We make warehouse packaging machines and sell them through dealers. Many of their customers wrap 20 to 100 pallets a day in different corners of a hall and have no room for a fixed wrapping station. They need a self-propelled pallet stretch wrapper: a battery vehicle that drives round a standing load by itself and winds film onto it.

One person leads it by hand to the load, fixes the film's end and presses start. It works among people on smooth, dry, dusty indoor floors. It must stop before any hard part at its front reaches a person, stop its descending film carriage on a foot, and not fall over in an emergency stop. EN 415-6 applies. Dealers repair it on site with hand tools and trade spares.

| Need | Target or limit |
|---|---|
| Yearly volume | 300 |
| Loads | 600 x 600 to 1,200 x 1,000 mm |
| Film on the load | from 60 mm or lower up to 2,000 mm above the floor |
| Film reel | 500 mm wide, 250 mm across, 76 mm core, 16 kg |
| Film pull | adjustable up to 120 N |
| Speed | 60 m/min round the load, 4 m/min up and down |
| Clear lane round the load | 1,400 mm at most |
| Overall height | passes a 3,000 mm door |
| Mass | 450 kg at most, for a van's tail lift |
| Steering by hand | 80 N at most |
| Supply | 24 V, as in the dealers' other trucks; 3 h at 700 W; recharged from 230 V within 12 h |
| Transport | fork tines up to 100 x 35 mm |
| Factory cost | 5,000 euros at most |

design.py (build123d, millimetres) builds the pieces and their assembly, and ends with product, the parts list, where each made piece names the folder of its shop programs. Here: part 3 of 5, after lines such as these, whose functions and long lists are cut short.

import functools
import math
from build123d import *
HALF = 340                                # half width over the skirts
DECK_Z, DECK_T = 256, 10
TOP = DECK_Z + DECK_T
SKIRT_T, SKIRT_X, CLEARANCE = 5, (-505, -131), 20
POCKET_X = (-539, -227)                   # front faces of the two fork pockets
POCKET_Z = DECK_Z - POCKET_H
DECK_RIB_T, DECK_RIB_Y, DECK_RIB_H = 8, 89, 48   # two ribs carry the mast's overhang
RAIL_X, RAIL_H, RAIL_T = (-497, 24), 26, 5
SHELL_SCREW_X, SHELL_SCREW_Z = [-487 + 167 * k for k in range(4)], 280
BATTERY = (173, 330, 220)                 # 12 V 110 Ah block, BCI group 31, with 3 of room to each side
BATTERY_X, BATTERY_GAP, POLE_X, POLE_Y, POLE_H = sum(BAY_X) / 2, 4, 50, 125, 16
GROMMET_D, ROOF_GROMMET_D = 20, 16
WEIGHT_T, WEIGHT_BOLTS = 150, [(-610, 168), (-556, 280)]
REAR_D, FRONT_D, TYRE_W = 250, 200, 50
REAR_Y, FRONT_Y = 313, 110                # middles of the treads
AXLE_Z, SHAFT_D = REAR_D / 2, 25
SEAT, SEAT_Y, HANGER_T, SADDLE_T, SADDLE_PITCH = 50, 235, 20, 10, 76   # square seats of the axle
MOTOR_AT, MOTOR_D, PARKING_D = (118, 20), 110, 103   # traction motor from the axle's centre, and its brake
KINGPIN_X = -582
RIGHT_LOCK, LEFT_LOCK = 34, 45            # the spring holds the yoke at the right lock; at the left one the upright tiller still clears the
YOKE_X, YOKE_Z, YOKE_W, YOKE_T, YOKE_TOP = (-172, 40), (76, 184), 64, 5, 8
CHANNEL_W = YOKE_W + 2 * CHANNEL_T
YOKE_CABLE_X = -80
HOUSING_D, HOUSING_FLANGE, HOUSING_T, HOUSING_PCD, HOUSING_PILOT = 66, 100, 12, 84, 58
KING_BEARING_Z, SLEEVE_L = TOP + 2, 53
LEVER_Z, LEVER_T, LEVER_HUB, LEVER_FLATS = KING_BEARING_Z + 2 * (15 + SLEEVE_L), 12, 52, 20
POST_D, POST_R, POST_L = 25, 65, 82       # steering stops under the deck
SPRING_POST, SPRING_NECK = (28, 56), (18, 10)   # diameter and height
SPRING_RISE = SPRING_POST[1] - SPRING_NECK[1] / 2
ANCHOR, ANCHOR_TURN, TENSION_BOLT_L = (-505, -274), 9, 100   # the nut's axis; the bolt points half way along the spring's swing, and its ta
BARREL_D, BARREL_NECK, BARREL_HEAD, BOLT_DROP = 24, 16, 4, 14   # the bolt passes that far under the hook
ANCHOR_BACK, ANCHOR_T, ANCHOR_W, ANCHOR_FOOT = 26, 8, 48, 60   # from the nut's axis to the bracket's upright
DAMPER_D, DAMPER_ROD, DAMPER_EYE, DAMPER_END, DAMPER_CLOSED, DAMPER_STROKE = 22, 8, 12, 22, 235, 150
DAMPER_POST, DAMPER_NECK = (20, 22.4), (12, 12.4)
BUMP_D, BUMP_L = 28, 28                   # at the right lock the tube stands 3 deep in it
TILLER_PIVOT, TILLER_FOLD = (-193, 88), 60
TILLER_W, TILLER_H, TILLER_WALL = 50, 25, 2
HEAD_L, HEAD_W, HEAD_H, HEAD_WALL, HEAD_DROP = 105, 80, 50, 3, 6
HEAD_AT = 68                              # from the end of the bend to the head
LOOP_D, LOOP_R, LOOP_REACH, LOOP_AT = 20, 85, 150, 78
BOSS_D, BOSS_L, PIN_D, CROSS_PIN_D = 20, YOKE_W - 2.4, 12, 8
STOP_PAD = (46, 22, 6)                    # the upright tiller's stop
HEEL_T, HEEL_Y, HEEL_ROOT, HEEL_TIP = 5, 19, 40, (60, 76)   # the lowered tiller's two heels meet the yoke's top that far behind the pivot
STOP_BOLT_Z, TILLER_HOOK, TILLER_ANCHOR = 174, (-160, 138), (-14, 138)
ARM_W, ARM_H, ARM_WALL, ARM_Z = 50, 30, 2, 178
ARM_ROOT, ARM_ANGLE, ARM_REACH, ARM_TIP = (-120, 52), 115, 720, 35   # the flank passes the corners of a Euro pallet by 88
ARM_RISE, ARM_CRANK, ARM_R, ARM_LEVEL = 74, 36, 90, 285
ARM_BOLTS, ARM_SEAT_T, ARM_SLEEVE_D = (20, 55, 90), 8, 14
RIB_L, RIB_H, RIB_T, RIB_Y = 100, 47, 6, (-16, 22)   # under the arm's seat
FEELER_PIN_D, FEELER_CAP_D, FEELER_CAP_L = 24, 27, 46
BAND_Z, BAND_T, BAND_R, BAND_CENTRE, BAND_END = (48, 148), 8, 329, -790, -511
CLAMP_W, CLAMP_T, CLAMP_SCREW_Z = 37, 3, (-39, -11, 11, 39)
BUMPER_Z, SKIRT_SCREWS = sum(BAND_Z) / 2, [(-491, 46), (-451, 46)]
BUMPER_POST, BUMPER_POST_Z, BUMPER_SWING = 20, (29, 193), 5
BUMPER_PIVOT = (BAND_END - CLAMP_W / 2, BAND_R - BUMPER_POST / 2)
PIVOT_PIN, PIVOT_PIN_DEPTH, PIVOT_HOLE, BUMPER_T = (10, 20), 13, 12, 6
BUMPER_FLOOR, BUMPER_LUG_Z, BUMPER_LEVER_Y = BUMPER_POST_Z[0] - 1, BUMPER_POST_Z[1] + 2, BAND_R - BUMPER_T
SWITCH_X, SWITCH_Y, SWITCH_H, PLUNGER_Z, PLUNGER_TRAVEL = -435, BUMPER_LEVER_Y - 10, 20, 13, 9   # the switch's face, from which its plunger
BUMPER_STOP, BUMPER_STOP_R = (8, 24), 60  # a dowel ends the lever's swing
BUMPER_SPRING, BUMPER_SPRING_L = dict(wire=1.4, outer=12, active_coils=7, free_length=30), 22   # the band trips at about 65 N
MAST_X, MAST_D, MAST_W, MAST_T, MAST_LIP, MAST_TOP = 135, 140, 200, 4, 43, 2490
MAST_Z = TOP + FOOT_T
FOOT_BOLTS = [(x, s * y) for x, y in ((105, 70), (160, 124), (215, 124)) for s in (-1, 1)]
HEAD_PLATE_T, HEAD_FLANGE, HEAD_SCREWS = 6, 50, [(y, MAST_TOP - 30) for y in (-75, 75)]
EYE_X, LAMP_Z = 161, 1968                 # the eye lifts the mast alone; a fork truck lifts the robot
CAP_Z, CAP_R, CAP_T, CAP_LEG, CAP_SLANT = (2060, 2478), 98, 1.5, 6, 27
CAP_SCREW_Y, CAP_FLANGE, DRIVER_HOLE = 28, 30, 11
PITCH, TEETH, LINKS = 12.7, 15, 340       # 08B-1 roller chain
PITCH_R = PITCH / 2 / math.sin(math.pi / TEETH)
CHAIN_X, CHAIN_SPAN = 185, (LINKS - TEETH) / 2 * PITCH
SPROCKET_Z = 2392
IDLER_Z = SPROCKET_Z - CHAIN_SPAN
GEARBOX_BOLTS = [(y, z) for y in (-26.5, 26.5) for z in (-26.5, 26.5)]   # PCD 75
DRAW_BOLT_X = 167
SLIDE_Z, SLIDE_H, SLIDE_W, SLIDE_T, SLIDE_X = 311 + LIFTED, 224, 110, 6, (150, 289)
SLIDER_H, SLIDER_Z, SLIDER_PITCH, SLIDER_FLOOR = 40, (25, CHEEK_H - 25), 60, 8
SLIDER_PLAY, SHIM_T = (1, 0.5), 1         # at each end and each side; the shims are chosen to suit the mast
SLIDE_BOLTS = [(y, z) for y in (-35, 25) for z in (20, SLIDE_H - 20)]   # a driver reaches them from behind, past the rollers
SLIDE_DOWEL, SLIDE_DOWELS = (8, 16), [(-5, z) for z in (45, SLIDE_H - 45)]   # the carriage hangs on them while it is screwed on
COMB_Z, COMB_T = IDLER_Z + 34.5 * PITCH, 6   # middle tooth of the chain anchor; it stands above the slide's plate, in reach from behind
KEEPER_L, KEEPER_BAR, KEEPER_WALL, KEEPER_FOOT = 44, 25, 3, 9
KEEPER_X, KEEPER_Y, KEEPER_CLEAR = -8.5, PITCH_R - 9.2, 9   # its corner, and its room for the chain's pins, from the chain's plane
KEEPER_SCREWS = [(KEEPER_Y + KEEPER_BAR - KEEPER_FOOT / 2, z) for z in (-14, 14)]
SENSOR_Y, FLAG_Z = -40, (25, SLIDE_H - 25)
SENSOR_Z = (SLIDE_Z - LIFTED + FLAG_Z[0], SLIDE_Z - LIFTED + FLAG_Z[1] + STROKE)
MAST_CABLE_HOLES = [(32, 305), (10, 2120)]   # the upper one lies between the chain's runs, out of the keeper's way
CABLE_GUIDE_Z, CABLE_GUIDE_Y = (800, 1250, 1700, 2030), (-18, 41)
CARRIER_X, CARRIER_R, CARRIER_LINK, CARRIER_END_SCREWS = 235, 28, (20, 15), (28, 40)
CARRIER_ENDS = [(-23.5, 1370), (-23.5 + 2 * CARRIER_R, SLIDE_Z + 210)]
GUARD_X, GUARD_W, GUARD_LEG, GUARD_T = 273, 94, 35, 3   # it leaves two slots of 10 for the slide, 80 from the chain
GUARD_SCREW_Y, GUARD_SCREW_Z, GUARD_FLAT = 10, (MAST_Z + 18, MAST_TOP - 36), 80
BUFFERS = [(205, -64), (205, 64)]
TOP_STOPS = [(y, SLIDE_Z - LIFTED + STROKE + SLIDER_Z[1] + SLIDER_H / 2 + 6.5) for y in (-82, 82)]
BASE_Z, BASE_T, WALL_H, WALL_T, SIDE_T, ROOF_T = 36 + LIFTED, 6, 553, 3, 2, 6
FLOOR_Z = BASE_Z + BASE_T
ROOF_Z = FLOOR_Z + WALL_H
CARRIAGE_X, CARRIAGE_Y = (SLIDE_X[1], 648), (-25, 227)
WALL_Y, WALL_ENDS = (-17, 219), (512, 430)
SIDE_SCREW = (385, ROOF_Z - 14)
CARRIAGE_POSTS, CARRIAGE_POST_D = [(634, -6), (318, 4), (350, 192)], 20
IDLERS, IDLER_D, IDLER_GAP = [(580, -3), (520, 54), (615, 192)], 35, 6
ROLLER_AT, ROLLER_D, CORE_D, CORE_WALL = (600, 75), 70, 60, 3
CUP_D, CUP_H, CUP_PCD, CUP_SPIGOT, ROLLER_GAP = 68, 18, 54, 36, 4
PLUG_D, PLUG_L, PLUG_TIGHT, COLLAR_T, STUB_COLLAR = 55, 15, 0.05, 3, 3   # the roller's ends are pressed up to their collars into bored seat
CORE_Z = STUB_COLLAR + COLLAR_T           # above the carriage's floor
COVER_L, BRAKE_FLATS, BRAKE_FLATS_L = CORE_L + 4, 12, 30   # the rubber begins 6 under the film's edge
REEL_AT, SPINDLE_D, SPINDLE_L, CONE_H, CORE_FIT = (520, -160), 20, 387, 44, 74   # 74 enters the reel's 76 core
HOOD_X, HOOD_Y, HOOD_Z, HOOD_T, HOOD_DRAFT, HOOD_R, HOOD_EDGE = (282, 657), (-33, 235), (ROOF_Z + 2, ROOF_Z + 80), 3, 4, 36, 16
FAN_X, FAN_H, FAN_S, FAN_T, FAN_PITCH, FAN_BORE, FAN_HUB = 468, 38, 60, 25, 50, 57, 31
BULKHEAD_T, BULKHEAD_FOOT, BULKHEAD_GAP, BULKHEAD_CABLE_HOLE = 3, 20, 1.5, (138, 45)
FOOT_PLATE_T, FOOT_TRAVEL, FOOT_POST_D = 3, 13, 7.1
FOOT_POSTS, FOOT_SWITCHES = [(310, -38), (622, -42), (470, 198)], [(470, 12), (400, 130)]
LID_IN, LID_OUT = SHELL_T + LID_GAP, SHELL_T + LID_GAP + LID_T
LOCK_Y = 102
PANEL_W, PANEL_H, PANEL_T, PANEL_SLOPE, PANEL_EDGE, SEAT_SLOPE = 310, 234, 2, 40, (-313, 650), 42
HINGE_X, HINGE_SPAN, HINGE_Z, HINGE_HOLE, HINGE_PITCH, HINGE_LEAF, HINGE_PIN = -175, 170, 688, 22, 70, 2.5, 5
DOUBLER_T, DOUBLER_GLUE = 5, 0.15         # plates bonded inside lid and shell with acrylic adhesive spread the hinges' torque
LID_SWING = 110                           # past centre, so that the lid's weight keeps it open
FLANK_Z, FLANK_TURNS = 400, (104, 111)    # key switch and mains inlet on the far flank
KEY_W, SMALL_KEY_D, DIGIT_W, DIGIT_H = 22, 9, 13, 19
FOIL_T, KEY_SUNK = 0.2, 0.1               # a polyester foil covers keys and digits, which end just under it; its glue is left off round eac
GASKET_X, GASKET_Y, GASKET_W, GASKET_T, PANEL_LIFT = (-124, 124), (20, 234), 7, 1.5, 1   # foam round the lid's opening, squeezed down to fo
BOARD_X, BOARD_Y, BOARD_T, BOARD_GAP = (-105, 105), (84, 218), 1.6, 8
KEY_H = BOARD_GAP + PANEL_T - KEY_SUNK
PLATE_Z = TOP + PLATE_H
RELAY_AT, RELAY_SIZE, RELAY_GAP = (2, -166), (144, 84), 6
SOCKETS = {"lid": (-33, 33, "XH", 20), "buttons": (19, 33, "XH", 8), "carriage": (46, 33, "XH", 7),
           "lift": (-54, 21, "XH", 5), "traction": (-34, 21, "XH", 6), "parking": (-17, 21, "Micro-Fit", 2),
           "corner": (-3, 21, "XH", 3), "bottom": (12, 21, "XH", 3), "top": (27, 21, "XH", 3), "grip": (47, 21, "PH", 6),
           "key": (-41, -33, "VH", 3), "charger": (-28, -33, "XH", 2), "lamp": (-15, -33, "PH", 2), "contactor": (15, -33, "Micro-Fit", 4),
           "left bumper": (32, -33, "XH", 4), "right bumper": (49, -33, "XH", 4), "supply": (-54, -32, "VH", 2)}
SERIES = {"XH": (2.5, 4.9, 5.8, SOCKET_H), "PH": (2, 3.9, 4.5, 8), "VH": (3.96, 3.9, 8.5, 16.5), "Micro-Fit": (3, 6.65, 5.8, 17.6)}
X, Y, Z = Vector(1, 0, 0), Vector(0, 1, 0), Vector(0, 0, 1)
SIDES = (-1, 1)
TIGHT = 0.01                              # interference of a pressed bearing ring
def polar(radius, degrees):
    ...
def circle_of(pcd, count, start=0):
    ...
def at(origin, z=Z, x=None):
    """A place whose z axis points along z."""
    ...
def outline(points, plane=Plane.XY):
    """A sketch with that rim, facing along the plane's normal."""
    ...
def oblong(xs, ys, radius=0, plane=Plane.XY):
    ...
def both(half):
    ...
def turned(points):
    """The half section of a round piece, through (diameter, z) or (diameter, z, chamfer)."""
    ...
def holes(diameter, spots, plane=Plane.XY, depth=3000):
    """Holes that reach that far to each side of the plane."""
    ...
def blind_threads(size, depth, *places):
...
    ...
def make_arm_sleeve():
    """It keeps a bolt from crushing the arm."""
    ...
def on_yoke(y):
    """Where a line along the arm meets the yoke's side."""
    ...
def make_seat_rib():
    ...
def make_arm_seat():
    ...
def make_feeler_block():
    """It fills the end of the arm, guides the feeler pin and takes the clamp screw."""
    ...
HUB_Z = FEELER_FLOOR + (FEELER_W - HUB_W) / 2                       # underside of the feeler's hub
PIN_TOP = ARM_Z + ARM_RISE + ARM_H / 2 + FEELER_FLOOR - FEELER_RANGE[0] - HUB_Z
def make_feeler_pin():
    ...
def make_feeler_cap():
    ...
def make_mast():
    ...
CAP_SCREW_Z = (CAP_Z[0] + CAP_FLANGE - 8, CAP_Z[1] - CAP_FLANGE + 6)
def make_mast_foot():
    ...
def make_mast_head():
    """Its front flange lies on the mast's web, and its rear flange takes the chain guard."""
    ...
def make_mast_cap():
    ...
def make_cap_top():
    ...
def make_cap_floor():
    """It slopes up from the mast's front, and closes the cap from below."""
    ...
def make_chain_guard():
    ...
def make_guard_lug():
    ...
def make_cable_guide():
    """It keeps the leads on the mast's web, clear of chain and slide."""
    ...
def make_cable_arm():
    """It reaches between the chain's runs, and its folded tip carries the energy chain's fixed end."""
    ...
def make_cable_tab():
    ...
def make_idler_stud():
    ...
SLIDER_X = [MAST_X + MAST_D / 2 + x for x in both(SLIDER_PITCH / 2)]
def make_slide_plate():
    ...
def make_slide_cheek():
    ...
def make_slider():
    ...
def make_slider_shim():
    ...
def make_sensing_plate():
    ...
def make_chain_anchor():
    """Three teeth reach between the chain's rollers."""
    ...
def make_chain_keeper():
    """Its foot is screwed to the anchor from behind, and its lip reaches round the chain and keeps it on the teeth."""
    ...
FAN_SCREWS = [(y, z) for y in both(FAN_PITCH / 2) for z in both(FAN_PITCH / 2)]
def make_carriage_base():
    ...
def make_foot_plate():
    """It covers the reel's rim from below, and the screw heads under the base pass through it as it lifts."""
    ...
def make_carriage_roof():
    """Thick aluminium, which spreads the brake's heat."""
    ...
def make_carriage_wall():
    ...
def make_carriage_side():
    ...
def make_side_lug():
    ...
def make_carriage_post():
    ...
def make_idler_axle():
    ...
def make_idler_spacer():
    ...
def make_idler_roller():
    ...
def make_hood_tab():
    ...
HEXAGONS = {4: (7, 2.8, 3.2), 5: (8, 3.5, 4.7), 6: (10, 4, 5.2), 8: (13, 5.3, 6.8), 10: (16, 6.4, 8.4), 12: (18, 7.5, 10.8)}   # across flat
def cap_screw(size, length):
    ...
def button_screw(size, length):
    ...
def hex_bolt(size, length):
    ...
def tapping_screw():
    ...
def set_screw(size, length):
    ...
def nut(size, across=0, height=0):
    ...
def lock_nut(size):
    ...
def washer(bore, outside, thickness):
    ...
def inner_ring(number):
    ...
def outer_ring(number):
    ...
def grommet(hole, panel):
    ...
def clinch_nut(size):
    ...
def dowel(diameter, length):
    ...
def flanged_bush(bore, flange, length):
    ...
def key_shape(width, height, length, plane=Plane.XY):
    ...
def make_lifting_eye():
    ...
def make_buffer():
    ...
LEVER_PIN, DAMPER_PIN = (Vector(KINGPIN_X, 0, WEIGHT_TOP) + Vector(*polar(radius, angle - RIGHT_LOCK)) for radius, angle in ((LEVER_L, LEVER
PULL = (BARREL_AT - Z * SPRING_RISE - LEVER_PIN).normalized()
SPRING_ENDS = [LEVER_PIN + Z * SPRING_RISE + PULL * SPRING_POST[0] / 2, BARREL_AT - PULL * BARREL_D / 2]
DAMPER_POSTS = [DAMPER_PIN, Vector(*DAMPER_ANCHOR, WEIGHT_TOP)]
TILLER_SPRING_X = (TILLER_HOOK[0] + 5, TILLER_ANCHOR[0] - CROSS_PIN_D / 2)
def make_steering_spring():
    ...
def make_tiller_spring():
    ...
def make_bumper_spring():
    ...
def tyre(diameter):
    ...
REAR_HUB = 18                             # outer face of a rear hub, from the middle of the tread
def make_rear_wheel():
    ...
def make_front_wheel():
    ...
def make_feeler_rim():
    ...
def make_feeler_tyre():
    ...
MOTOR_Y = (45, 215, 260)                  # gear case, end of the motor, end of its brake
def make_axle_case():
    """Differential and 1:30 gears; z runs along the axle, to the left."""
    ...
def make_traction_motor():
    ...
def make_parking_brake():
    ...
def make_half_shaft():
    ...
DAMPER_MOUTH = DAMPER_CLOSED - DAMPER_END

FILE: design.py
def damper_eye():
    """An eye at the origin, on a pin along x, with its stem toward +z."""
    extrude(Face(Wire.make_circle(DAMPER_D / 2, Plane.YZ)), DAMPER_EYE / 2, both=True)
    extrude(oblong(both(DAMPER_EYE / 2), both(7)), DAMPER_END)
    holes(DAMPER_NECK[0] + 0.15, [(0, 0)], Plane.YZ)


def make_damper_tube():
    with BuildPart() as part:
        damper_eye()
        revolve(turned([(0, DAMPER_END), (DAMPER_D, DAMPER_END, 1), (DAMPER_D, DAMPER_MOUTH, 1), (DAMPER_ROD + 0.05, DAMPER_MOUTH), (DAMPER_ROD + 0.05, DAMPER_END + 4), (0, DAMPER_END + 4)]), Axis.Z)
    return part.part


def make_damper_rod():
    """The washer behind its eye backs the rubber."""
    with BuildPart() as part:
        damper_eye()
        revolve(turned([(0, DAMPER_END - 3), (BUMP_D, DAMPER_END - 3), (BUMP_D, DAMPER_END), (DAMPER_ROD, DAMPER_END), (DAMPER_ROD, DAMPER_MOUTH - 5), (0, DAMPER_MOUTH - 5)]), Axis.Z)
    return part.part


def make_damper_buffer():
    return ring(DAMPER_ROD - 0.3, BUMP_D, BUMP_L, 0)


GEARBOX_D, WORM_OFFSET, MOTOR_FACE, LIFT_MOTOR_L = 76, 40, 70, 160


def make_lift_gearbox():
    """Size 40 worm box; z runs along its output, from the face that is bolted on."""
    with BuildPart() as part:
        extrude(outline([(-50, -4, 3), (WORM_OFFSET + 31, -4, 3), (WORM_OFFSET + 31, -GEARBOX_D, 16), (-50, -GEARBOX_D, 3)], Plane.XZ), 50, both=True)
        extrude(Face(Wire.make_circle(45)), -4)
        extrude(Face(Wire.make_circle(38, Plane((WORM_OFFSET, -50, -40), z_dir=-Y))), MOTOR_FACE - 50)
        holes(25.1, [(0, 0)], depth=60)
        blind_threads(6, 12, *(at(spot) for spot in GEARBOX_BOLTS))
    return part.part


def make_lift_motor():
    return round_piece([(0, 0), (76, 0), (76, 135), (70, 135), (70, LIFT_MOTOR_L, 4), (0, LIFT_MOTOR_L)])


SPROCKET_T, SPROCKET_HUB = 7.2, 24.4      # tooth width; from the middle of the teeth to the hub's end
HUB_X = CHAIN_X - SPROCKET_HUB - MAST_X


def make_lift_shaft():
    with BuildPart() as part:
        revolve(turned([(0, -59.9), (25, -59.9), (25, HUB_X), (20, HUB_X), (20, HUB_X + 29, 0.5), (0, HUB_X + 29)]), Axis.Z)
        add(key_shape(6, 6, 20, Plane((6.5, 0, HUB_X + 14), x_dir=Z, z_dir=X)), mode=Mode.SUBTRACT)
    return part.part


def tooth_form(gap):
    """15 teeth for 08B-1, with a gap at that angle."""
    step = 360 / TEETH
    points = []
    for k in range(TEETH):
        seat = polar(PITCH_R, k * step)
        points += [along(seat, k * step, 1.6, -5.2), (*along(seat, k * step, -4.27, -4), 3.9), (*along(seat, k * step, -4.27, 4), 3.9), along(seat, k * step, 1.6, 5.2)]
    return Rot(0, 0, gap) * outline(points, Plane.XY.offset(-SPROCKET_T / 2))


def make_drive_sprocket():
    with BuildPart() as part:
        extrude(tooth_form(180), SPROCKET_T)
        extrude(Face(Wire.make_circle(22.5)), -SPROCKET_HUB)
        holes(20, [(0, 0)])
        extrude(oblong((0, 12.8), both(3)), 30, both=True, mode=Mode.SUBTRACT)   # DIN 6885 keyway
        holes(6, [(0, -16)], Plane.XZ.offset(-22.5), 14)
    return part.part


def make_idler_sprocket():
    with BuildPart() as part:
        extrude(tooth_form(0), SPROCKET_T)
        holes(40 - TIGHT, [(0, 0)])   # 6203 seat
    return part.part


def make_chain():
    """The idler's centre is the origin, and the drive sprocket lies along x."""
    def loop(radius):
        return oblong((-radius, CHAIN_SPAN + radius), both(radius), radius)

    run = [(k * PITCH, -PITCH_R) for k in range(1, math.ceil(CHAIN_SPAN / PITCH))] + [polar(PITCH_R, -90 - 360 * k / TEETH) for k in range(TEETH // 2 + 1)]
    rollers = [*run, *((CHAIN_SPAN - x, -y) for x, y in run)]
    plates = [extrude(Pos(0, 0, z) * (loop(PITCH_R + 5.9) - loop(PITCH_R - 5.9)), 3.35, dir=Z) for z in (-7.25, 3.9)]
    return Compound([*plates, *(Solid.make_cylinder(8.51 / 2, 7.8, Plane((x, y, -3.9))) for x, y in rollers)])


def sensor(thread, length):
    """A threaded barrel with its face at z = 0 and its plug toward +z."""
    return round_piece([(0, 0), (thread, 0), (thread, length), (9, length), (9, length + 12), (0, length + 12)])


def make_switch_body():
    """Its plunger stands out toward -x."""
    with BuildPart() as part:
        extrude(oblong((0, 34), both(15), 2), SWITCH_H)
        holes(4.3, [(24, y) for y in both(10)])
        holes(7.1, [(0, PLUNGER_Z)], Plane.YZ, 18)
    return part.part


def make_switch_plunger():
    return round_piece([(0, 0), (7, 0, 1), (7, 18), (0, 18)])


FOOT_SWITCH_H = 48


def make_foot_switch():
    """Its threaded neck ends at z = 0, flush with the base's underside."""
    return round_piece([(7.1, 0), (12, 0), (12, 16), (20, 16), (20, FOOT_SWITCH_H, 2), (0, FOOT_SWITCH_H), (0, FOOT_TRAVEL + 12), (7.1, FOOT_TRAVEL + 12)])


def make_foot_plunger():
    return round_piece([(0, 0), (7, 0, 1), (7, FOOT_TRAVEL + 10), (0, FOOT_TRAVEL + 10)])


def make_carrier_end():
    """The energy chain's last link, with a tongue for two screws; the chain hangs from z = 0."""
    wide, high = CARRIER_LINK
    with BuildPart() as part:
        extrude(oblong((0, wide), both(high / 2), 1), 20)
        extrude(oblong((0, 3), both(high / 2), 1), CARRIER_END_SCREWS[1] + 6)
        extrude(oblong((3, wide - 3), both(high / 2 - 2.5), 1), 20, mode=Mode.SUBTRACT)
        holes(4.5, [(0, z) for z in CARRIER_END_SCREWS], Plane.YZ)
    return part.part


def make_fan_frame():
    """The air leaves through z = 0, past the three struts."""
    with BuildPart() as part:
        for z in (0, FAN_T - 4):
            extrude(oblong(both(FAN_S / 2), both(FAN_S / 2), 4.2, Plane.XY.offset(z)), 4)
        extrude(Face(Wire.make_circle(FAN_S / 2 - 0.2)), FAN_T)
        holes(FAN_BORE, [(0, 0)])
        holes(4.3, FAN_SCREWS)
        extrude(Face(Wire.make_circle(FAN_HUB / 2)), 3)
        for k in range(3):
            extrude(Rot(0, 0, 120 * k - 90) * oblong((0, FAN_BORE / 2 + 0.5), both(1.9)), 3)
    return part.part


def make_fan_rotor():
    with BuildPart() as part:
        extrude(Face(Wire.make_circle(FAN_HUB / 2, Plane.XY.offset(3.4))), FAN_T - 4)
        with Locations(*(Rot(0, 0, 360 * k / 7) * Location((20.2, 0, 14), (50, 0, 0)) for k in range(7))):
            Box(13, 20, 1.2)
    return part.part


def make_lamp():
    with BuildPart() as part:
        revolve(outline([(0, -12), (8, -12), (8, 0), (28, 0), (28, 46, 26), (0, 46)], Plane.XZ), Axis.Z)
    return part.part


def make_battery():
    with BuildPart() as part:
        Box(*BATTERY, align=(Align.CENTER, Align.CENTER, Align.MIN))
        for y in both(BATTERY[1] / 2 - 14):   # carrying handles
            handle = Plane((0, y, BATTERY[2]), x_dir=X, z_dir=-Y)
            extrude(oblong(both(55), (-10, 32), 8, handle) - oblong(both(45), (0, 25), 4, handle), 6, both=True)
        with Locations(*((POLE_X, y, BATTERY[2] + POLE_H / 2) for y in both(POLE_Y))):
            Cylinder(9, POLE_H)
    return part.part


def terminal_spots(unit):
    return [(unit[2] * ((k + 0.5) / unit[5] - 0.5), 0) for k in range(unit[5])]


def boxed_unit(unit):
    """A case with two lugs and a row of terminals on top."""
    length, width, height = unit[2:5]
    with BuildPart() as part:
        extrude(oblong(both(length / 2), both(width / 2), 3), height)
        extrude(oblong(both(length / 2 + 13), both(9), 3), 3)
        holes(4.5, [(x, 0) for x in both(length / 2 + 7)])
        with Locations(Plane.XY.offset(height + 3)), Locations(*terminal_spots(unit)):
            Box(8, 12, 6)
    return part.part


BRAKE_D, BRAKE_H = 94, 48


def make_film_brake():
    """Cooling fins all round, and a recess underneath for the cup's spigot."""
    fins = [point for z in range(6, BRAKE_H - 3, 7) for point in ((BRAKE_D, z - 2), (BRAKE_D - 24, z - 2), (BRAKE_D - 24, z + 3), (BRAKE_D, z + 3))]
    with BuildPart() as part:
        revolve(turned([(30.2, 3), (CUP_SPIGOT, 3), (CUP_SPIGOT, 0), (BRAKE_D, 0, 1), *fins, (BRAKE_D, BRAKE_H, 1), (30.2, BRAKE_H), (30.2, 36.1), (60.6, 36.1), (60.6, 23.9), (30.2, 23.9)]), Axis.Z)
        blind_threads(5, 10, *(at(spot, -Z) for spot in circle_of(CUP_PCD, 3)))
    return part.part


def make_film_brake_rotor():
    with BuildPart() as part:
        with BuildSketch(Plane.XY.offset(12)):
            Circle(15)
            with BuildSketch(mode=Mode.SUBTRACT):
                Circle(7.52)
                Rectangle(20, BRAKE_FLATS + 0.05, mode=Mode.INTERSECT)
        extrude(amount=BRAKE_H - 12)
        revolve(turned([(30, 24), (60, 24), (60, 36), (30, 36)]), Axis.Z)   # the disc that runs in the powder
    return part.part


def make_reel_collar():
    with BuildPart() as part:
        revolve(turned([(SPINDLE_D, 0), (32, 0, 1), (32, 14, 1), (SPINDLE_D, 14)]), Axis.Z)
        holes(6, [(0, 7)], Plane.YZ.offset(16), 10)
    return part.part


def button_body(thread, collar, height, depth):
    return round_piece([(0, -depth), (thread - 3, -depth), (thread - 3, -14), (thread, -14), (thread, 0), (collar, 0), (collar, height, 1), (0, height)])


@functools.cache
def socket(series, ways):
    """A keyed header with its plug; its row of pins lies along y."""
    pitch, ends, depth, height = SERIES[series]
    return block(depth, pitch * (ways - 1) + ends, height)


def make_switch_key():
    with BuildPart() as part:
        extrude(Face(Wire.make_circle(7)), 2)
        extrude(oblong(both(9), (2, 18), 4, Plane.XZ), 1.2, both=True)
        extrude(oblong(both(3), (0, 4), 0, Plane.XZ), 1.2, both=True)
    return part.part


def make_stop_head():
    with BuildPart() as part:
        revolve(outline([(0, 0), (10, 0), (10, 9), (20, 9, 2), (20, 26, 7), (0, 28)], Plane.XZ), Axis.Z)
    return part.part


def make_large_key():
    with BuildPart() as part:
        Box(12, 12, 5, align=(Align.CENTER, Align.CENTER, Align.MIN))
        extrude(oblong(both(KEY_W / 2), both(KEY_W / 2), 2.5, Plane.XY.offset(5)), KEY_H - 5)
    return part.part


def make_small_key():
    return round_piece([(0, 0), (7, 0), (7, 5), (SMALL_KEY_D, 5), (SMALL_KEY_D, KEY_H, 0.5), (0, KEY_H)])


def hinge_leaf(fixed):
    """x runs along the pin and the leaf lies toward +y, on z = 0."""
    pin = Plane((0, 0, HINGE_PIN), x_dir=Y, z_dir=X)
    with BuildPart() as part:
        extrude(oblong(both(50), (5.5, 32)), HINGE_LEAF)
        for x0, x1 in [(-50, -20.2), (20.2, 50)] if fixed else [(-20, 20)]:
            extrude(Face(Wire.make_circle(4.8, pin.offset(x0))), x1 - x0)
            extrude(oblong((x0, x1), (0, 6)), HINGE_LEAF)
            if fixed:   # the stop
                extrude(Location((0, 0, HINGE_PIN), (90 + LEAF_ANGLE - LID_SWING, 0, 0)) * oblong((x0, x1), (HINGE_LEAF - HINGE_PIN, 3)), 13)
        if fixed:
            extrude(Face(Wire.make_circle(2.5, pin)), 21, both=True)
        else:
            holes(5.1, [(0, 0)], pin)
        holes(5.5, [(x, LEAF_HOLES[fixed]) for x in both(HINGE_PITCH / 2)])
    return part.part


LEAF_SEATS = [hinge_seat(way).offset(LID_OUT) for way in SIDES]
LEAF_ANGLE = LEAF_SEATS[0].z_dir.get_angle(LEAF_SEATS[1].z_dir)
HINGE_AXIS = Axis(LEAF_SEATS[0].offset(HINGE_PIN).origin, LEAF_SEATS[0].y_dir).intersect(LEAF_SEATS[1].offset(HINGE_PIN))
LEAF_HOLES = [abs((Vector(HINGE_AXIS) - seat.origin).dot(seat.y_dir)) for seat in LEAF_SEATS]

def make_lock_body():
    return round_piece([(13.1, -14), (19, -14), (19, 0), (23, 0), (22, 3), (13.1, 3)])


CAM_Z = -14.2


def make_lock_barrel():
    with BuildPart() as part:
        revolve(turned([(0, CAM_Z), (13, CAM_Z), (13, 3), (0, 3)]), Axis.Z)
        extrude(oblong(both(3.5), both(3.5), plane=Plane.XY.offset(CAM_Z)), -1.8)
        blind_threads(4, 8, at((0, 0, CAM_Z - 1.8), -Z))
        with Locations((0, 0, 3)):
            Box(1.5, 8, 6, mode=Mode.SUBTRACT)
    return part.part


def make_lock_cam():
    """The cranked tongue that turns behind the shell's edge."""
    behind = -LID_OUT - 0.3
    with BuildPart() as part:
        extrude(outline([(8, CAM_Z - 2), (8, CAM_Z), (-15, CAM_Z), (-15, behind), (-36, behind), (-36, behind - 2), (-17, behind - 2), (-17, CAM_Z - 2)], Plane.YZ), 7, both=True)
        extrude(oblong(both(3.55), both(3.55)), -20, mode=Mode.SUBTRACT)
    return part.part

# ---------------------------------------------------------------- places

STEER = Pos(KINGPIN_X, 0, 0) * Rot(0, 0, -RIGHT_LOCK)
HEAD = STEER * GRIP.location * at((HEAD_AT, 0, -HEAD_DROP), X, Y)       # the grip's head: z along the tiller
HEAD_END = HEAD * Pos(0, 0, HEAD_L)
FEELER = STEER * ARM * Pos(ARM_REACH, 0, HUB_Z - ARM_Z)                 # underside of the feeler's hub
KEYPAD = PANEL.offset(PANEL_LIFT - PANEL_T).location
FOIL = KEYPAD * Pos(0, 0, PANEL_T + FOIL_T)                             # its outer face
DAMPER_ENDS = [at(post + Z * (DAMPER_POST[1] - DAMPER_NECK[1] / 2), other - post, Z) for post, other in zip(DAMPER_POSTS, DAMPER_POSTS[::-1])]   # the eyes of rod and tube
BOARD = KEYPAD * Pos(0, 0, -BOARD_GAP - BOARD_T)
LOCK = SCOOP_FLOOR.location * Pos(0, LOCK_Y, LID_OUT)
LID_LEAVES = [LEAF_SEATS[0].location * Pos(x, LEAF_HOLES[0], 0) * Rot(0, 0, 180) for x in both(HINGE_SPAN / 2)]
FIXED_LEAVES = [LEAF_SEATS[1].location * Pos(x, -LEAF_HOLES[1], 0) for x in both(HINGE_SPAN / 2)]
DOUBLER_SEATS = [hinge_seat(side).offset(inside - DOUBLER_GLUE) for side, inside in zip(SIDES, (LID_IN, 0))]
HINGE_BACKS = [seat.offset(-DOUBLER_T - 0.05).location * at(spot, -Z, -side * X) for side, seat in zip(SIDES, DOUBLER_SEATS) for spot in HINGE_SCREWS]
CLIPPED = (2, 5, 3, 6)                                                  # the hinge screws that hold the harness and the stop button's lead, on the lid and on the shell
HARNESS_CLIPS, LEAD_CLIPS = ([HINGE_BACKS[k] * Pos(0, 0, 1.2) for k in screws] for screws in (CLIPPED[:2], CLIPPED[2:]))
CARRIER_SEATS = [Pos(CARRIER_X, *end) for end in CARRIER_ENDS]
RELAY = Pos(*RELAY_AT, PLATE_Z + RELAY_GAP)
FLANK_SEATS = [flank_seat(turn).location for turn in FLANK_TURNS]
HOOD = Pos(0, 0, HOOD_Z[0])
ROOF_TOP = ROOF_Z + ROOF_T
WEB = MAST_X + MAST_T
FAN = at((FAN_X, ROLLER_AT[1], ROOF_TOP + FAN_H), -X, Y)                # its outlet
BULKHEAD_HOLE = Pos(0, 0, ROOF_TOP) * at((FAN_X + BULKHEAD_T, *BULKHEAD_CABLE_HOLE), X)
FOOT_Z = BASE_Z - FOOT_TRAVEL                                           # top of the foot plate


def steered(vector):
    return (Rot(0, 0, -RIGHT_LOCK) * Pos(vector)).position


def point(place, *spot):
    return (place * Pos(*spot)).position if spot else place.position


def way(place, direction=Z):
    return point(place, *direction) - place.position


def rear_hub(s):
    return at((0, s * REAR_Y, AXLE_Z), s * Y, Z)


def front_hub(s):
    return STEER * at((0, s * FRONT_Y, FRONT_D / 2), s * Y, Z)


def pivot_end(s, y):
    return STEER * at((TILLER_PIVOT[0], s * y, TILLER_PIVOT[1]), s * Y)


def spring_seat(s):
    return at((SKIRT_SCREWS[0][0], s * BUMPER_LEVER_Y, SKIRT_SCREWS[0][1]), -s * Y)


def plunger_seat(s):
    return at((SWITCH_X, s * BUMPER_LEVER_Y, BUMPER_FLOOR + PLUNGER_Z), -s * Y)


def on_web(y, z, out=-X, offset=0):
    return at(((MAST_X if out.X < 0 else WEB) + out.X * offset, y, z), out)


if __name__ == "__main__":
    front_deck, rear_deck, skirt, pocket, tray, rail = make_front_deck(), make_rear_deck(), make_skirt(), make_fork_pocket(), make_battery_tray(), make_shell_rail()
    hanger, saddle, post, strap, deck_rib, battery_pad = make_axle_hanger(), make_axle_saddle(), make_stop_post(), make_battery_strap(), make_deck_rib(), make_battery_pad()
    bumper_post, bumper_lever, bumper_lug, clamp, bumper_spring = make_bumper_post(), make_bumper_lever(), make_bumper_lug(), make_band_clamp(), make_bumper_spring()
    bumper_bush, heel, shim, carrier_end, foot_switch, foot_plunger = flanged_bush(PIVOT_PIN[0], 18, 7), make_tiller_heel(), make_slider_shim(), make_carrier_end(), make_foot_switch(), make_foot_plunger()
    switch_body, plunger, half_shaft, rear_wheel, rear_tyre, wheel_key = make_switch_body(), make_switch_plunger(), make_half_shaft(), make_rear_wheel(), tyre(REAR_D), key_shape(8, 7, 32)
    front_wheel, front_tyre, spacer, sleeve, bush, loop = make_front_wheel(), tyre(FRONT_D), make_wheel_spacer(), make_kingpin_sleeve(), flanged_bush(PIN_D, 20, 12), make_grip_loop()
    slider, sensing_plate, buffer, proximity, battery = make_slider(), make_sensing_plate(), make_buffer(), sensor(12, 45), make_battery()
    carriage_post, idler_axle, idler_spacer, idler, hood_tab = make_carriage_post(), make_idler_axle(), make_idler_spacer(), make_idler_roller(), make_hood_tab()
    grip_button, large_key, small_key, digit = button_body(16, 19, 3, 30), make_large_key(), make_small_key(), block(DIGIT_W, DIGIT_H, KEY_H)
    yoke_side, slide_cheek, arm_sleeve, rib, damper_post = make_yoke_side(), make_slide_cheek(), make_arm_sleeve(), make_seat_rib(), make_damper_post()
    counterweight, cable_guide, packer, fixed_leaf, lid_leaf = make_counterweight(), make_cable_guide(), make_hinge_packer(), hinge_leaf(True), hinge_leaf(False)
    pivots = [(BUMPER_PIVOT[0], s * BUMPER_PIVOT[1]) for s in SIDES]
    sockets = {name: RELAY * Pos(x, y, BOARD_T) * Rot(0, 0, 90) for name, (x, y, _, _) in SOCKETS.items()}
    headers = {name: socket(series, ways) for name, (_, _, series, ways) in SOCKETS.items()}
    hub_bearings = [hub * Pos(0, 0, z) for hub in (front_hub(-1), front_hub(1), FEELER * Pos(0, 0, HUB_W / 2)) for z in (-HUB_W / 2, HUB_W / 2 - 12)]
    hub_ends = [front_hub(-1) * Pos(0, 0, HUB_W / 2), front_hub(1) * Pos(0, 0, HUB_W / 2), FEELER * Rot(180, 0, 0)]
    king_bearings = [Pos(KINGPIN_X, 0, KING_BEARING_Z + k * (15 + SLEEVE_L)) for k in (0, 1)]
    idler_bearings = [Pos(*spot, z) for spot in IDLERS for z in (FLOOR_Z + IDLER_GAP, ROOF_Z - IDLER_GAP - 8)]
    cup, roller_bearings = Pos(*ROLLER_AT, ROOF_Z) * Rot(180, 0, 0), [Pos(*ROLLER_AT, z) for z in (FLOOR_Z + STUB_COLLAR, ROOF_Z - CUP_H)]
    sensors = [CORNER_SENSOR * at((-12, 0, LEVER_Z + LEVER_T / 2 - TOP), X), *(on_web(SENSOR_Y, z, offset=-12) for z in SENSOR_Z)]
    gearbox, core = at((MAST_X, 0, SPROCKET_Z), X, Y), Pos(*ROLLER_AT, FLOOR_Z + CORE_Z)
    slider_seats = [at((x, s * (SLIDE_W / 2 + SHIM_T + SLIDER_FLOOR), SLIDE_Z + z), s * Y) for s in SIDES for z in SLIDER_Z for x in SLIDER_X]
    stop_bolt = Vector(Axis((0, 0, STOP_BOLT_Z - HEXAGONS[8][0] / 2), X).intersect(PAD_SEAT.offset(STOP_PAD[2]))).X + HEXAGONS[8][1]
    assembly = Compound(children=[
        Pos(0, 0, DECK_Z) * front_deck,  # Front deck-1
        Pos(0, 0, DECK_Z) * rear_deck,  # Rear deck-1
        *[Plane.XZ.offset(y).location * skirt for y in (HALF - SKIRT_T, -HALF)],  # Skirt
        *[Pos(x, 0, POCKET_Z) * pocket for x in POCKET_X],  # Fork pocket
        Pos(0, 0, 0) * tray,  # Battery tray-1
        *[side_seat(s, 0).location * Rot(0, 90 + 90 * s, 0) * Pos(0, TOP + 0.2 - SHELL_SCREW_Z, -RAIL_T * (s < 0)) * rail for s in SIDES],  # Shell rail
        *[at((0, s * SEAT_Y + HANGER_T / 2, AXLE_Z), -Y, X) * hanger for s in SIDES],  # Axle hanger
        *[Pos(*spot, TOP - 1 - POST_L) * post for spot in STOP_POSTS],  # Stop post
        *[at((0, s * DECK_RIB_Y + DECK_RIB_T / 2, 0), -Y, X) * deck_rib for s in SIDES],  # Deck rib
        *[Pos(0, 0, TOP + WEIGHT_T * (s < 0)) * Rot(90 - 90 * s, 0, 0) * counterweight for s in SIDES],  # Counterweight
        *[at((*spot, DECK_Z), -Z) * hex_bolt(12, 30) for spot in BLOCK_BOLTS],  # Counterweight bolt

        at((0, 0, AXLE_Z), -Y, X) * make_axle_case(),  # Axle case-1
        at((MOTOR_AT[0], MOTOR_Y[0], AXLE_Z + MOTOR_AT[1]), Y, X) * make_traction_motor(),  # Traction motor-1
        at((MOTOR_AT[0], MOTOR_Y[1], AXLE_Z + MOTOR_AT[1]), Y, Z) * Rot(0, 0, 180) * make_parking_brake(),  # Parking brake-1
        *[at((0, 0, AXLE_Z), s * Y, Z) * half_shaft for s in SIDES],  # Half shaft
        *[Pos(0, s * SEAT_Y, AXLE_Z - SEAT / 2 - SADDLE_T) * saddle for s in SIDES],  # Axle saddle
        *[at((x, s * SEAT_Y, AXLE_Z - SEAT / 2 - SADDLE_T), -Z) * hex_bolt(10, 30) for s in SIDES for x in both(SADDLE_PITCH / 2)],  # Saddle bolt
        *[rear_hub(s) * at((SHAFT_D / 2 - 4, 0, 21 - TYRE_W / 2), X, Z) * wheel_key for s in SIDES],  # Wheel key
        *[rear_hub(s) * rear_wheel for s in SIDES],  # Rear wheel
        *[rear_hub(s) * rear_tyre for s in SIDES],  # Rear tyre
        *[rear_hub(s) * Pos(0, 0, REAR_HUB) * washer(9, 36, 3) for s in SIDES],  # Rear hub washer
        *[rear_hub(s) * Pos(0, 0, REAR_HUB + 3) * button_screw(8, 20) for s in SIDES],  # Rear hub screw

        Pos(KINGPIN_X, 0, TOP) * make_kingpin_housing(),  # Kingpin housing-1
        *[Pos(*spot, TOP + HOUSING_T) * cap_screw(8, 20) for spot in HOUSING_BOLTS],  # Housing screw
        *[place * outer_ring(6205) for place in king_bearings],  # Kingpin outer ring
        *[place * inner_ring(6205) for place in king_bearings],  # Kingpin inner ring
        *[place * Pos(0, 0, 15) * sleeve for place in king_bearings],  # Kingpin sleeve
        STEER * Pos(0, 0, YOKE_Z[1]) * make_kingpin(),  # Kingpin-1
        STEER * Pos(0, 0, LEVER_Z) * make_steering_lever(),  # Steering lever-1
        STEER * Pos(0, 0, LEVER_Z + LEVER_T) * washer(10.5, 30, 2.5),  # Kingpin washer-1
        STEER * Pos(0, 0, LEVER_Z + LEVER_T + 2.5) * hex_bolt(10, 20),  # Kingpin bolt-1
        Pos(LEVER_PIN) * make_spring_post(),  # Spring post-1
        Pos(LEVER_PIN + Z * SPRING_POST[1]) * washer(10.5, 30, 2.5),  # Spring washer-1
        Pos(LEVER_PIN + Z * (SPRING_POST[1] + 2.5)) * cap_screw(10, 70),  # Spring screw-1
        at(SPRING_ENDS[0], PULL) * make_steering_spring(),  # Steering spring-1
        SPRING_BRACKET * make_spring_bracket(),  # Spring bracket-1
        *[place * Pos(0, 0, ANCHOR_T) * cap_screw(8, 20) for place in ANCHOR_BOLTS],  # Spring bracket screw
        SPRING_BRACKET * Pos(0, ANCHOR_BACK, SPRING_RISE) * make_barrel_nut(),  # Barrel nut-1
        SPRING_BRACKET * at((0, -ANCHOR_T, SPRING_RISE - BOLT_DROP), -Y) * hex_bolt(12, TENSION_BOLT_L),  # Tension bolt-1
        *[SPRING_BRACKET * at((0, y, SPRING_RISE - BOLT_DROP), Y) * nut(12, height=6) for y in (0, ANCHOR_BACK - BARREL_D / 2 - 6)],  # Tension lock nut
        *[Pos(spot) * damper_post for spot in DAMPER_POSTS],  # Damper post
        *[Pos(spot + Z * DAMPER_POST[1]) * washer(8.4, 24, 2) for spot in DAMPER_POSTS],  # Damper washer
        *[Pos(spot + Z * (DAMPER_POST[1] + 2)) * cap_screw(8, 35) for spot in DAMPER_POSTS],  # Damper screw
        DAMPER_ENDS[0] * make_damper_rod(),  # Damper rod-1
        DAMPER_ENDS[0] * Pos(0, 0, DAMPER_END) * make_damper_buffer(),  # Damper buffer-1
        DAMPER_ENDS[1] * make_damper_tube(),  # Damper tube-1
        CORNER_SENSOR * make_corner_sensor_bracket(),  # Corner sensor bracket-1
        *[CORNER_SENSOR * Pos(*spot, 3) * cap_screw(5, 12) for spot in BRACKET_SCREWS],  # Corner bracket screw
        sensors[0] * sensor(12, 45),  # Corner sensor-1
        *[place * proximity for place in sensors[1:]],  # Proximity sensor
        *[place * Pos(0, 0, z) * nut(12, 17, 4) for place, wall in zip(sensors, (3, -MAST_T, -MAST_T)) for z in (8 + min(wall, 0), 12 + max(wall, 0))],  # Sensor nut
        STEER * Pos(0, 0, YOKE_Z[1]) * make_yoke_top(),  # Yoke top-1
        *[STEER * Plane.XZ.offset(y).location * yoke_side for y in (YOKE_W / 2 - YOKE_T, -YOKE_W / 2)],  # Yoke side
        STEER * at((YOKE_X[0], 0, STOP_BOLT_Z), X, Y) * make_yoke_front(),  # Yoke front-1
        STEER * make_tiller_bracket(),  # Tiller bracket-1
        STEER * at((TILLER_ANCHOR[0], -YOKE_W / 2, TILLER_ANCHOR[1]), Y) * make_cross_pin(),  # Cross pin-1
        STEER * Pos(YOKE_CABLE_X, 0, YOKE_Z[1] + YOKE_TOP) * grommet(12, YOKE_TOP),  # Yoke grommet-1
        STEER * at((0, 0, FRONT_D / 2), Y) * make_front_axle(),  # Front axle-1
        STEER * ARM * Pos(0, 0, -ARM_H / 2 - ARM_SEAT_T) * make_arm_seat(),  # Arm seat-1
        *[STEER * ARM * at((*on_yoke(y), -ARM_H / 2 - ARM_SEAT_T), -Y, X) * rib for y in RIB_Y],  # Seat rib
        *[front_hub(s) * front_wheel for s in SIDES],  # Front wheel
        *[front_hub(s) * front_tyre for s in SIDES],  # Front tyre
        *[place * outer_ring(6004) for place in hub_bearings],  # Hub outer ring
        *[place * inner_ring(6004) for place in hub_bearings],  # Hub inner ring
        *[place * Pos(0, 0, 12) * spacer for place in hub_bearings[::2]],  # Wheel spacer
        *[place * washer(8.4, 24, 2) for place in hub_ends],  # Hub washer
        *[place * Pos(0, 0, 2) * cap_screw(8, 16) for place in hub_ends],  # Hub screw

        STEER * make_tiller(),  # Tiller-1
        pivot_end(1, -BOSS_L / 2) * make_tiller_boss(),  # Tiller boss-1
        *[pivot_end(s, BOSS_L / 2) * bush for s in SIDES],  # Tiller bush
        pivot_end(1, -CHANNEL_W / 2) * make_tiller_pin(),  # Tiller pin-1
        *[pivot_end(s, CHANNEL_W / 2) * washer(6.4, 18, 1.6) for s in SIDES],  # Pivot washer
        *[pivot_end(s, CHANNEL_W / 2 + 1.6) * button_screw(6, 12) for s in SIDES],  # Pivot screw
        STEER * Plane.XZ.offset(-2).location * make_tiller_lug(),  # Tiller lug-1
        *[STEER * at((0, y, 0), -Y, X) * heel for y in (-HEEL_Y, HEEL_Y + HEEL_T)],  # Tiller heel
        STEER * PAD_SEAT.location * make_stop_pad(),  # Stop pad-1
        STEER * LEAD_SEAT.location * grommet(10, TILLER_WALL),  # Tiller grommet-1
        STEER * at((TILLER_SPRING_X[0], 0, TILLER_HOOK[1]), X) * make_tiller_spring(),  # Tiller spring-1
        STEER * at((stop_bolt, 0, STOP_BOLT_Z), -X, Y) * hex_bolt(8, 35),  # Stop bolt-1
        STEER * at((YOKE_X[0], 0, STOP_BOLT_Z), -X, Y) * nut(8),  # Stop nut-1
        HEAD * make_grip_head(),  # Grip head-1
        HEAD * Pos(0, 0, -3) * make_grip_collar(),  # Grip collar-1
        *[STEER * GRIP.location * Pos(HEAD_AT + LOOP_AT - LOOP_R, 0, 0) * Rot(90 - 90 * s, 0, 0) * loop for s in SIDES],  # Grip loop
        HEAD_END * make_grip_cap(),  # Grip cap-1
        *[HEAD_END * Pos(*spot, 3) * grip_button for spot in GRIP_BUTTONS],  # Drive button
        *[HEAD_END * Pos(*spot, -3) * nut(16, 19, 3) for spot in GRIP_BUTTONS],  # Drive button nut
        *[HEAD_END * at((x, -HEAD_H / 2, -8), -Y) * tapping_screw() for x in both(20)],  # Grip cap screw

        STEER * ARM * make_feeler_arm(),  # Feeler arm-1
        *[STEER * ARM * Pos(x, 0, ARM_WALL - ARM_H / 2) * arm_sleeve for x in ARM_BOLTS],  # Arm sleeve
        *[STEER * ARM * Pos(x, 0, ARM_H / 2) * washer(8.4, 16, 1.6) for x in ARM_BOLTS],  # Arm washer
        *[STEER * ARM * Pos(x, 0, ARM_H / 2 + 1.6) * hex_bolt(8, 40) for x in ARM_BOLTS],  # Arm bolt
        STEER * ARM * Pos(ARM_REACH, 0, ARM_RISE - 0.5) * make_feeler_block(),  # Feeler block-1
        STEER * ARM * at((ARM_REACH + FEELER_PIN_D / 2 + 25, 0, ARM_RISE - 0.5), X) * hex_bolt(10, 25),  # Feeler clamp screw-1
        FEELER * make_feeler_pin(),  # Feeler pin-1
        FEELER * Pos(0, 0, PIN_TOP) * make_feeler_cap(),  # Feeler cap-1
        FEELER * Pos(0, 0, PIN_TOP + FEELER_CAP_L - 10) * cap_screw(8, 50),  # Feeler cap screw-1
        FEELER * Pos(0, 0, HUB_W / 2) * make_feeler_rim(),  # Feeler rim-1
        FEELER * Pos(0, 0, HUB_W / 2) * make_feeler_tyre(),  # Feeler tyre-1

        Pos(0, 0, BUMPER_Z) * make_bumper_band(),  # Bumper band-1
        *[Pos(0, 0, BUMPER_LUG_Z + BUMPER_T * (s < 0)) * Rot(90 - 90 * s, 0, 0) * bumper_lug for s in SIDES],  # Bumper lug
        *[Pos(*spot, BUMPER_POST_Z[0]) * bumper_post for spot in pivots],  # Bumper post
        *[at((0, y, 0), -Y, X) * bumper_lever for y in (-BUMPER_LEVER_Y, BAND_R)],  # Bumper lever
        *[at((*spot, z - end * PIVOT_PIN_DEPTH), end * Z) * dowel(*PIVOT_PIN) for spot in pivots for z, end in zip(BUMPER_POST_Z, SIDES)],  # Bumper pin
        *[at((*spot, z), -end * Z) * bumper_bush for spot in pivots for z, end in zip((BUMPER_FLOOR, BUMPER_LUG_Z), SIDES)],  # Bumper bush
        *[at((BUMPER_PIVOT[0], s * (BAND_R + BAND_T), BUMPER_Z), s * Y, X) * clamp for s in SIDES],  # Band clamp
        *[at((BUMPER_PIVOT[0], s * (BAND_R + BAND_T + CLAMP_T), BUMPER_Z + z), s * Y) * button_screw(6, 25) for s in SIDES for z in CLAMP_SCREW_Z],  # Band screw
        Pos(0, 0, 0) * make_left_switch_bracket(),  # Left switch bracket-1
        Pos(0, 0, 0) * make_right_switch_bracket(),  # Right switch bracket-1
        *[Pos(BUMPER_STOP_AT[0], s * BUMPER_STOP_AT[1], BUMPER_FLOOR - BUMPER_T) * dowel(*BUMPER_STOP) for s in SIDES],  # Bumper stop
        *[at((x, s * HALF, z), s * Y) * button_screw(6, 10) for s in SIDES for x, z in SKIRT_SCREWS[1:]],  # Skirt screw
        *[at((x, s * HALF, z), s * Y) * button_screw(6, 50) for s in SIDES for x, z in SKIRT_SCREWS[:1]],  # Bumper screw
        *[spring_seat(s) * bumper_spring for s in SIDES],  # Bumper spring
        *[spring_seat(s) * Pos(0, 0, BUMPER_SPRING_L) * washer(6.4, 18, 1.6) for s in SIDES],  # Bumper washer
        *[spring_seat(s) * Pos(0, 0, BUMPER_SPRING_L + 1.6) * lock_nut(6) for s in SIDES],  # Bumper nut
        *[at((SWITCH_X, s * SWITCH_Y, BUMPER_FLOOR), Z, -s * Y) * switch_body for s in SIDES],  # Bumper switch
        *[plunger_seat(s) * plunger for s in SIDES],  # Switch plunger
        *[Pos(x, s * y, BUMPER_FLOOR + SWITCH_H) * cap_screw(4, 25) for s in SIDES for x, y in SWITCH_SCREWS],  # Switch screw

        Pos(MAST_X, 0, MAST_Z) * make_mast(),  # Mast-1
        Pos(0, 0, TOP) * make_mast_foot(),  # Mast foot-1
        *[Pos(*spot, MAST_Z) * hex_bolt(10, 20) for spot in FOOT_BOLTS],  # Mast bolt
        Pos(0, 0, MAST_TOP) * make_mast_head(),  # Mast head-1
        *[on_web(*spot) * cap_screw(6, 12) for spot in HEAD_SCREWS],  # Mast head screw
        Pos(EYE_X, 0, MAST_TOP) * Rot(0, 0, -30) * make_lifting_eye(),  # Lifting eye-1
        at((EYE_X, 0, MAST_TOP - HEAD_PLATE_T), -Z) * nut(10),  # Eye nut-1
        Pos(MAST_X, 0, CAP_Z[0]) * make_mast_cap(),  # Mast cap-1
        Pos(MAST_X, 0, CAP_Z[1]) * make_cap_top(),  # Cap top-1
        Pos(MAST_X, 0, CAP_Z[0]) * make_cap_floor(),  # Cap floor-1
        *[on_web(y, z, X) * button_screw(5, 10) for z in CAP_SCREW_Z for y in both(CAP_SCREW_Y)],  # Cap screw
        *[on_web(y, z, offset=flange) * clinch_nut(5) for z, flange in zip(CAP_SCREW_Z, (2, 3)) for y in both(CAP_SCREW_Y)],  # Cap nut
        on_web(0, LAMP_Z) * make_lamp(),  # Warning lamp-1
        on_web(0, LAMP_Z, X) * nut(16, 19, 3),  # Lamp nut-1
        *[on_web(*spot) * grommet(GROMMET_D + 5, MAST_T) for spot in MAST_CABLE_HOLES],  # Mast grommet
        Pos(0, 0, MAST_Z) * make_chain_guard(),  # Chain guard-1
        at((GUARD_X - GUARD_T - 6, 0, MAST_Z), X, Y) * make_guard_lug(),  # Guard lug-1

        *[at((GUARD_X, y, z), X) * button_screw(6, 10) for z in GUARD_SCREW_Z for y in both(GUARD_SCREW_Y)],  # Guard screw
        *[Pos(WEB, 0, z) * cable_guide for z in CABLE_GUIDE_Z],  # Cable guide
        Pos(0, 0, 0) * make_cable_arm(),  # Cable arm-1
        *[place * carrier_end for place in CARRIER_SEATS],  # Energy chain end
        *[place * at((3, 0, z), X) * button_screw(4, 8) for place in CARRIER_SEATS for z in CARRIER_END_SCREWS],  # Chain end screw
        *[Pos(*spot, MAST_Z) * buffer for spot in BUFFERS],  # Buffer
        *[on_web(*spot) * cap_screw(8, 12) for spot in TOP_STOPS],  # Top stop screw
        *[at((WEB, *spot), X, Y) * nut(8) for spot in TOP_STOPS],  # Top stop nut
        gearbox * make_lift_gearbox(),  # Lift gearbox-1
        gearbox * at((WORM_OFFSET, -MOTOR_FACE, -40), -Y) * make_lift_motor(),  # Lift motor-1
        gearbox * make_lift_shaft(),  # Lift shaft-1
        *[on_web(y, SPROCKET_Z + z, X) * cap_screw(6, 12) for y, z in GEARBOX_BOLTS],  # Gearbox screw
        gearbox * at((6.5, 0, HUB_X + 14), X, Z) * key_shape(6, 6, 20),  # Sprocket key-1
        at((CHAIN_X, 0, SPROCKET_Z), X, Y) * make_drive_sprocket(),  # Drive sprocket-1
        Pos(CHAIN_X - 16, 0, SPROCKET_Z + 22) * set_screw(6, 12),  # Sprocket set screw-1
        at((WEB, 0, IDLER_Z), X, Y) * make_idler_stud(),  # Idler stud-1
        on_web(0, IDLER_Z) * washer(10.5, 30, 2.5),  # Idler stud washer-1
        on_web(0, IDLER_Z, offset=2.5) * hex_bolt(10, 20),  # Idler stud bolt-1
        at((DRAW_BOLT_X, 0, TOP), -Z) * cap_screw(8, 70),  # Draw bolt-1
        at((CHAIN_X, 0, IDLER_Z), X, Y) * make_idler_sprocket(),  # Idler sprocket-1
        at((CHAIN_X - 6, 0, IDLER_Z), X) * outer_ring(6203),  # Sprocket outer ring-1
        at((CHAIN_X - 6, 0, IDLER_Z), X) * inner_ring(6203),  # Sprocket inner ring-1
        at((CHAIN_X + 6, 0, IDLER_Z), X) * washer(6.4, 22, 1.6),  # Idler end washer-1
        at((CHAIN_X + 7.6, 0, IDLER_Z), X) * button_screw(6, 12),  # Idler end screw-1
        at((CHAIN_X, 0, IDLER_Z), X, Z) * make_chain(),  # Chain-1

        at((SLIDE_X[1] - SLIDE_T, 0, SLIDE_Z), X, Y) * make_slide_plate(),  # Slide plate-1
        *[at((0, y, SLIDE_Z), -Y, X) * slide_cheek for y in (SLIDE_T - SLIDE_W / 2, SLIDE_W / 2)],  # Slide cheek
        at((CARRIER_X - 4, 0, 0), X, Y) * make_cable_tab(),  # Cable tab-1
        *[at((SLIDE_X[1] - SLIDE_T, y, SLIDE_Z + z), X) * dowel(*SLIDE_DOWEL) for y, z in SLIDE_DOWELS],  # Slide dowel
        *[at((MAST_X + MAST_D / 2, s * SLIDE_W / 2, SLIDE_Z + z), s * Y, X) * shim for s in SIDES for z in SLIDER_Z],  # Slider shim
        *[at((MAST_X + MAST_D / 2, s * (SLIDE_W / 2 + SHIM_T), SLIDE_Z + z), s * Y, X) * slider for s in SIDES for z in SLIDER_Z],  # Slider
        *[place * washer(6.4, 18, 1.6) for place in slider_seats],  # Slider washer
        *[place * Pos(0, 0, 1.6) * cap_screw(6, 16) for place in slider_seats],  # Slider screw
        *[at((SLIDE_X[0], 0, SLIDE_Z + z), X, Y) * sensing_plate for z in FLAG_Z],  # Sensing plate
        at((CHAIN_X - COMB_T / 2, 0, COMB_Z), X, Y) * make_chain_anchor(),  # Chain anchor-1
        Pos(CHAIN_X, 0, COMB_Z) * make_chain_keeper(),  # Chain keeper-1
        *[at((CHAIN_X + KEEPER_X + KEEPER_BAR, y, COMB_Z + z), X) * button_screw(5, 20) for y, z in KEEPER_SCREWS],  # Keeper screw

        Pos(0, 0, BASE_Z) * make_carriage_base(),  # Carriage base-1
        Pos(0, 0, FOOT_Z - FOOT_PLATE_T) * make_foot_plate(),  # Foot plate-1
        *[Pos(*spot, FOOT_Z - FOOT_PLATE_T) * washer(4, FOOT_POST_D, FOOT_PLATE_T + FOOT_TRAVEL + BASE_T) for spot in FOOT_POSTS],  # Foot post
        *[Pos(*spot, FLOOR_Z) * washer(4.3, 12, 1) for spot in FOOT_POSTS],  # Foot washer
        *[Pos(*spot, FLOOR_Z + 1) * button_screw(4, 12) for spot in FOOT_POSTS],  # Foot screw
        *[Pos(*spot, BASE_Z) * foot_switch for spot in FOOT_SWITCHES],  # Foot switch
        *[Pos(*spot, FOOT_Z) * foot_plunger for spot in FOOT_SWITCHES],  # Foot plunger
        *[Pos(*spot, FLOOR_Z) * nut(12, 17, 4) for spot in FOOT_SWITCHES],  # Foot switch nut
        Pos(0, 0, FLOOR_Z) * make_carriage_wall(),  # Carriage wall-1
        at((0, WALL_Y[0] + SIDE_T, FLOOR_Z), -Y, X) * make_carriage_side(),  # Carriage side-1
        at((0, WALL_Y[0] + SIDE_T + ROOF_T, 0), -Y, X) * make_side_lug(),  # Side lug-1
        at((SIDE_SCREW[0], WALL_Y[0], SIDE_SCREW[1]), -Y) * button_screw(5, 10),  # Side screw-1
        *[at((CARRIAGE_X[0] + WALL_T, y, SLIDE_Z + z), X) * cap_screw(6, 10) for y, z in SLIDE_BOLTS],  # Carriage screw
        Pos(0, 0, ROOF_Z) * make_carriage_roof(),  # Carriage roof-1
        *[Pos(*spot, FLOOR_Z) * carriage_post for spot in CARRIAGE_POSTS],  # Carriage post
        *[at((*spot, z), out) * button_screw(8, 20) for z, out in ((BASE_Z, -Z), (ROOF_TOP, Z)) for spot in CARRIAGE_POSTS],  # Post screw
        *[Pos(*spot, FLOOR_Z) * idler_axle for spot in IDLERS],  # Idler axle
        *[at((*spot, z), out) * button_screw(6, 16) for z, out in ((BASE_Z, -Z), (ROOF_TOP, Z)) for spot in IDLERS],  # Axle screw
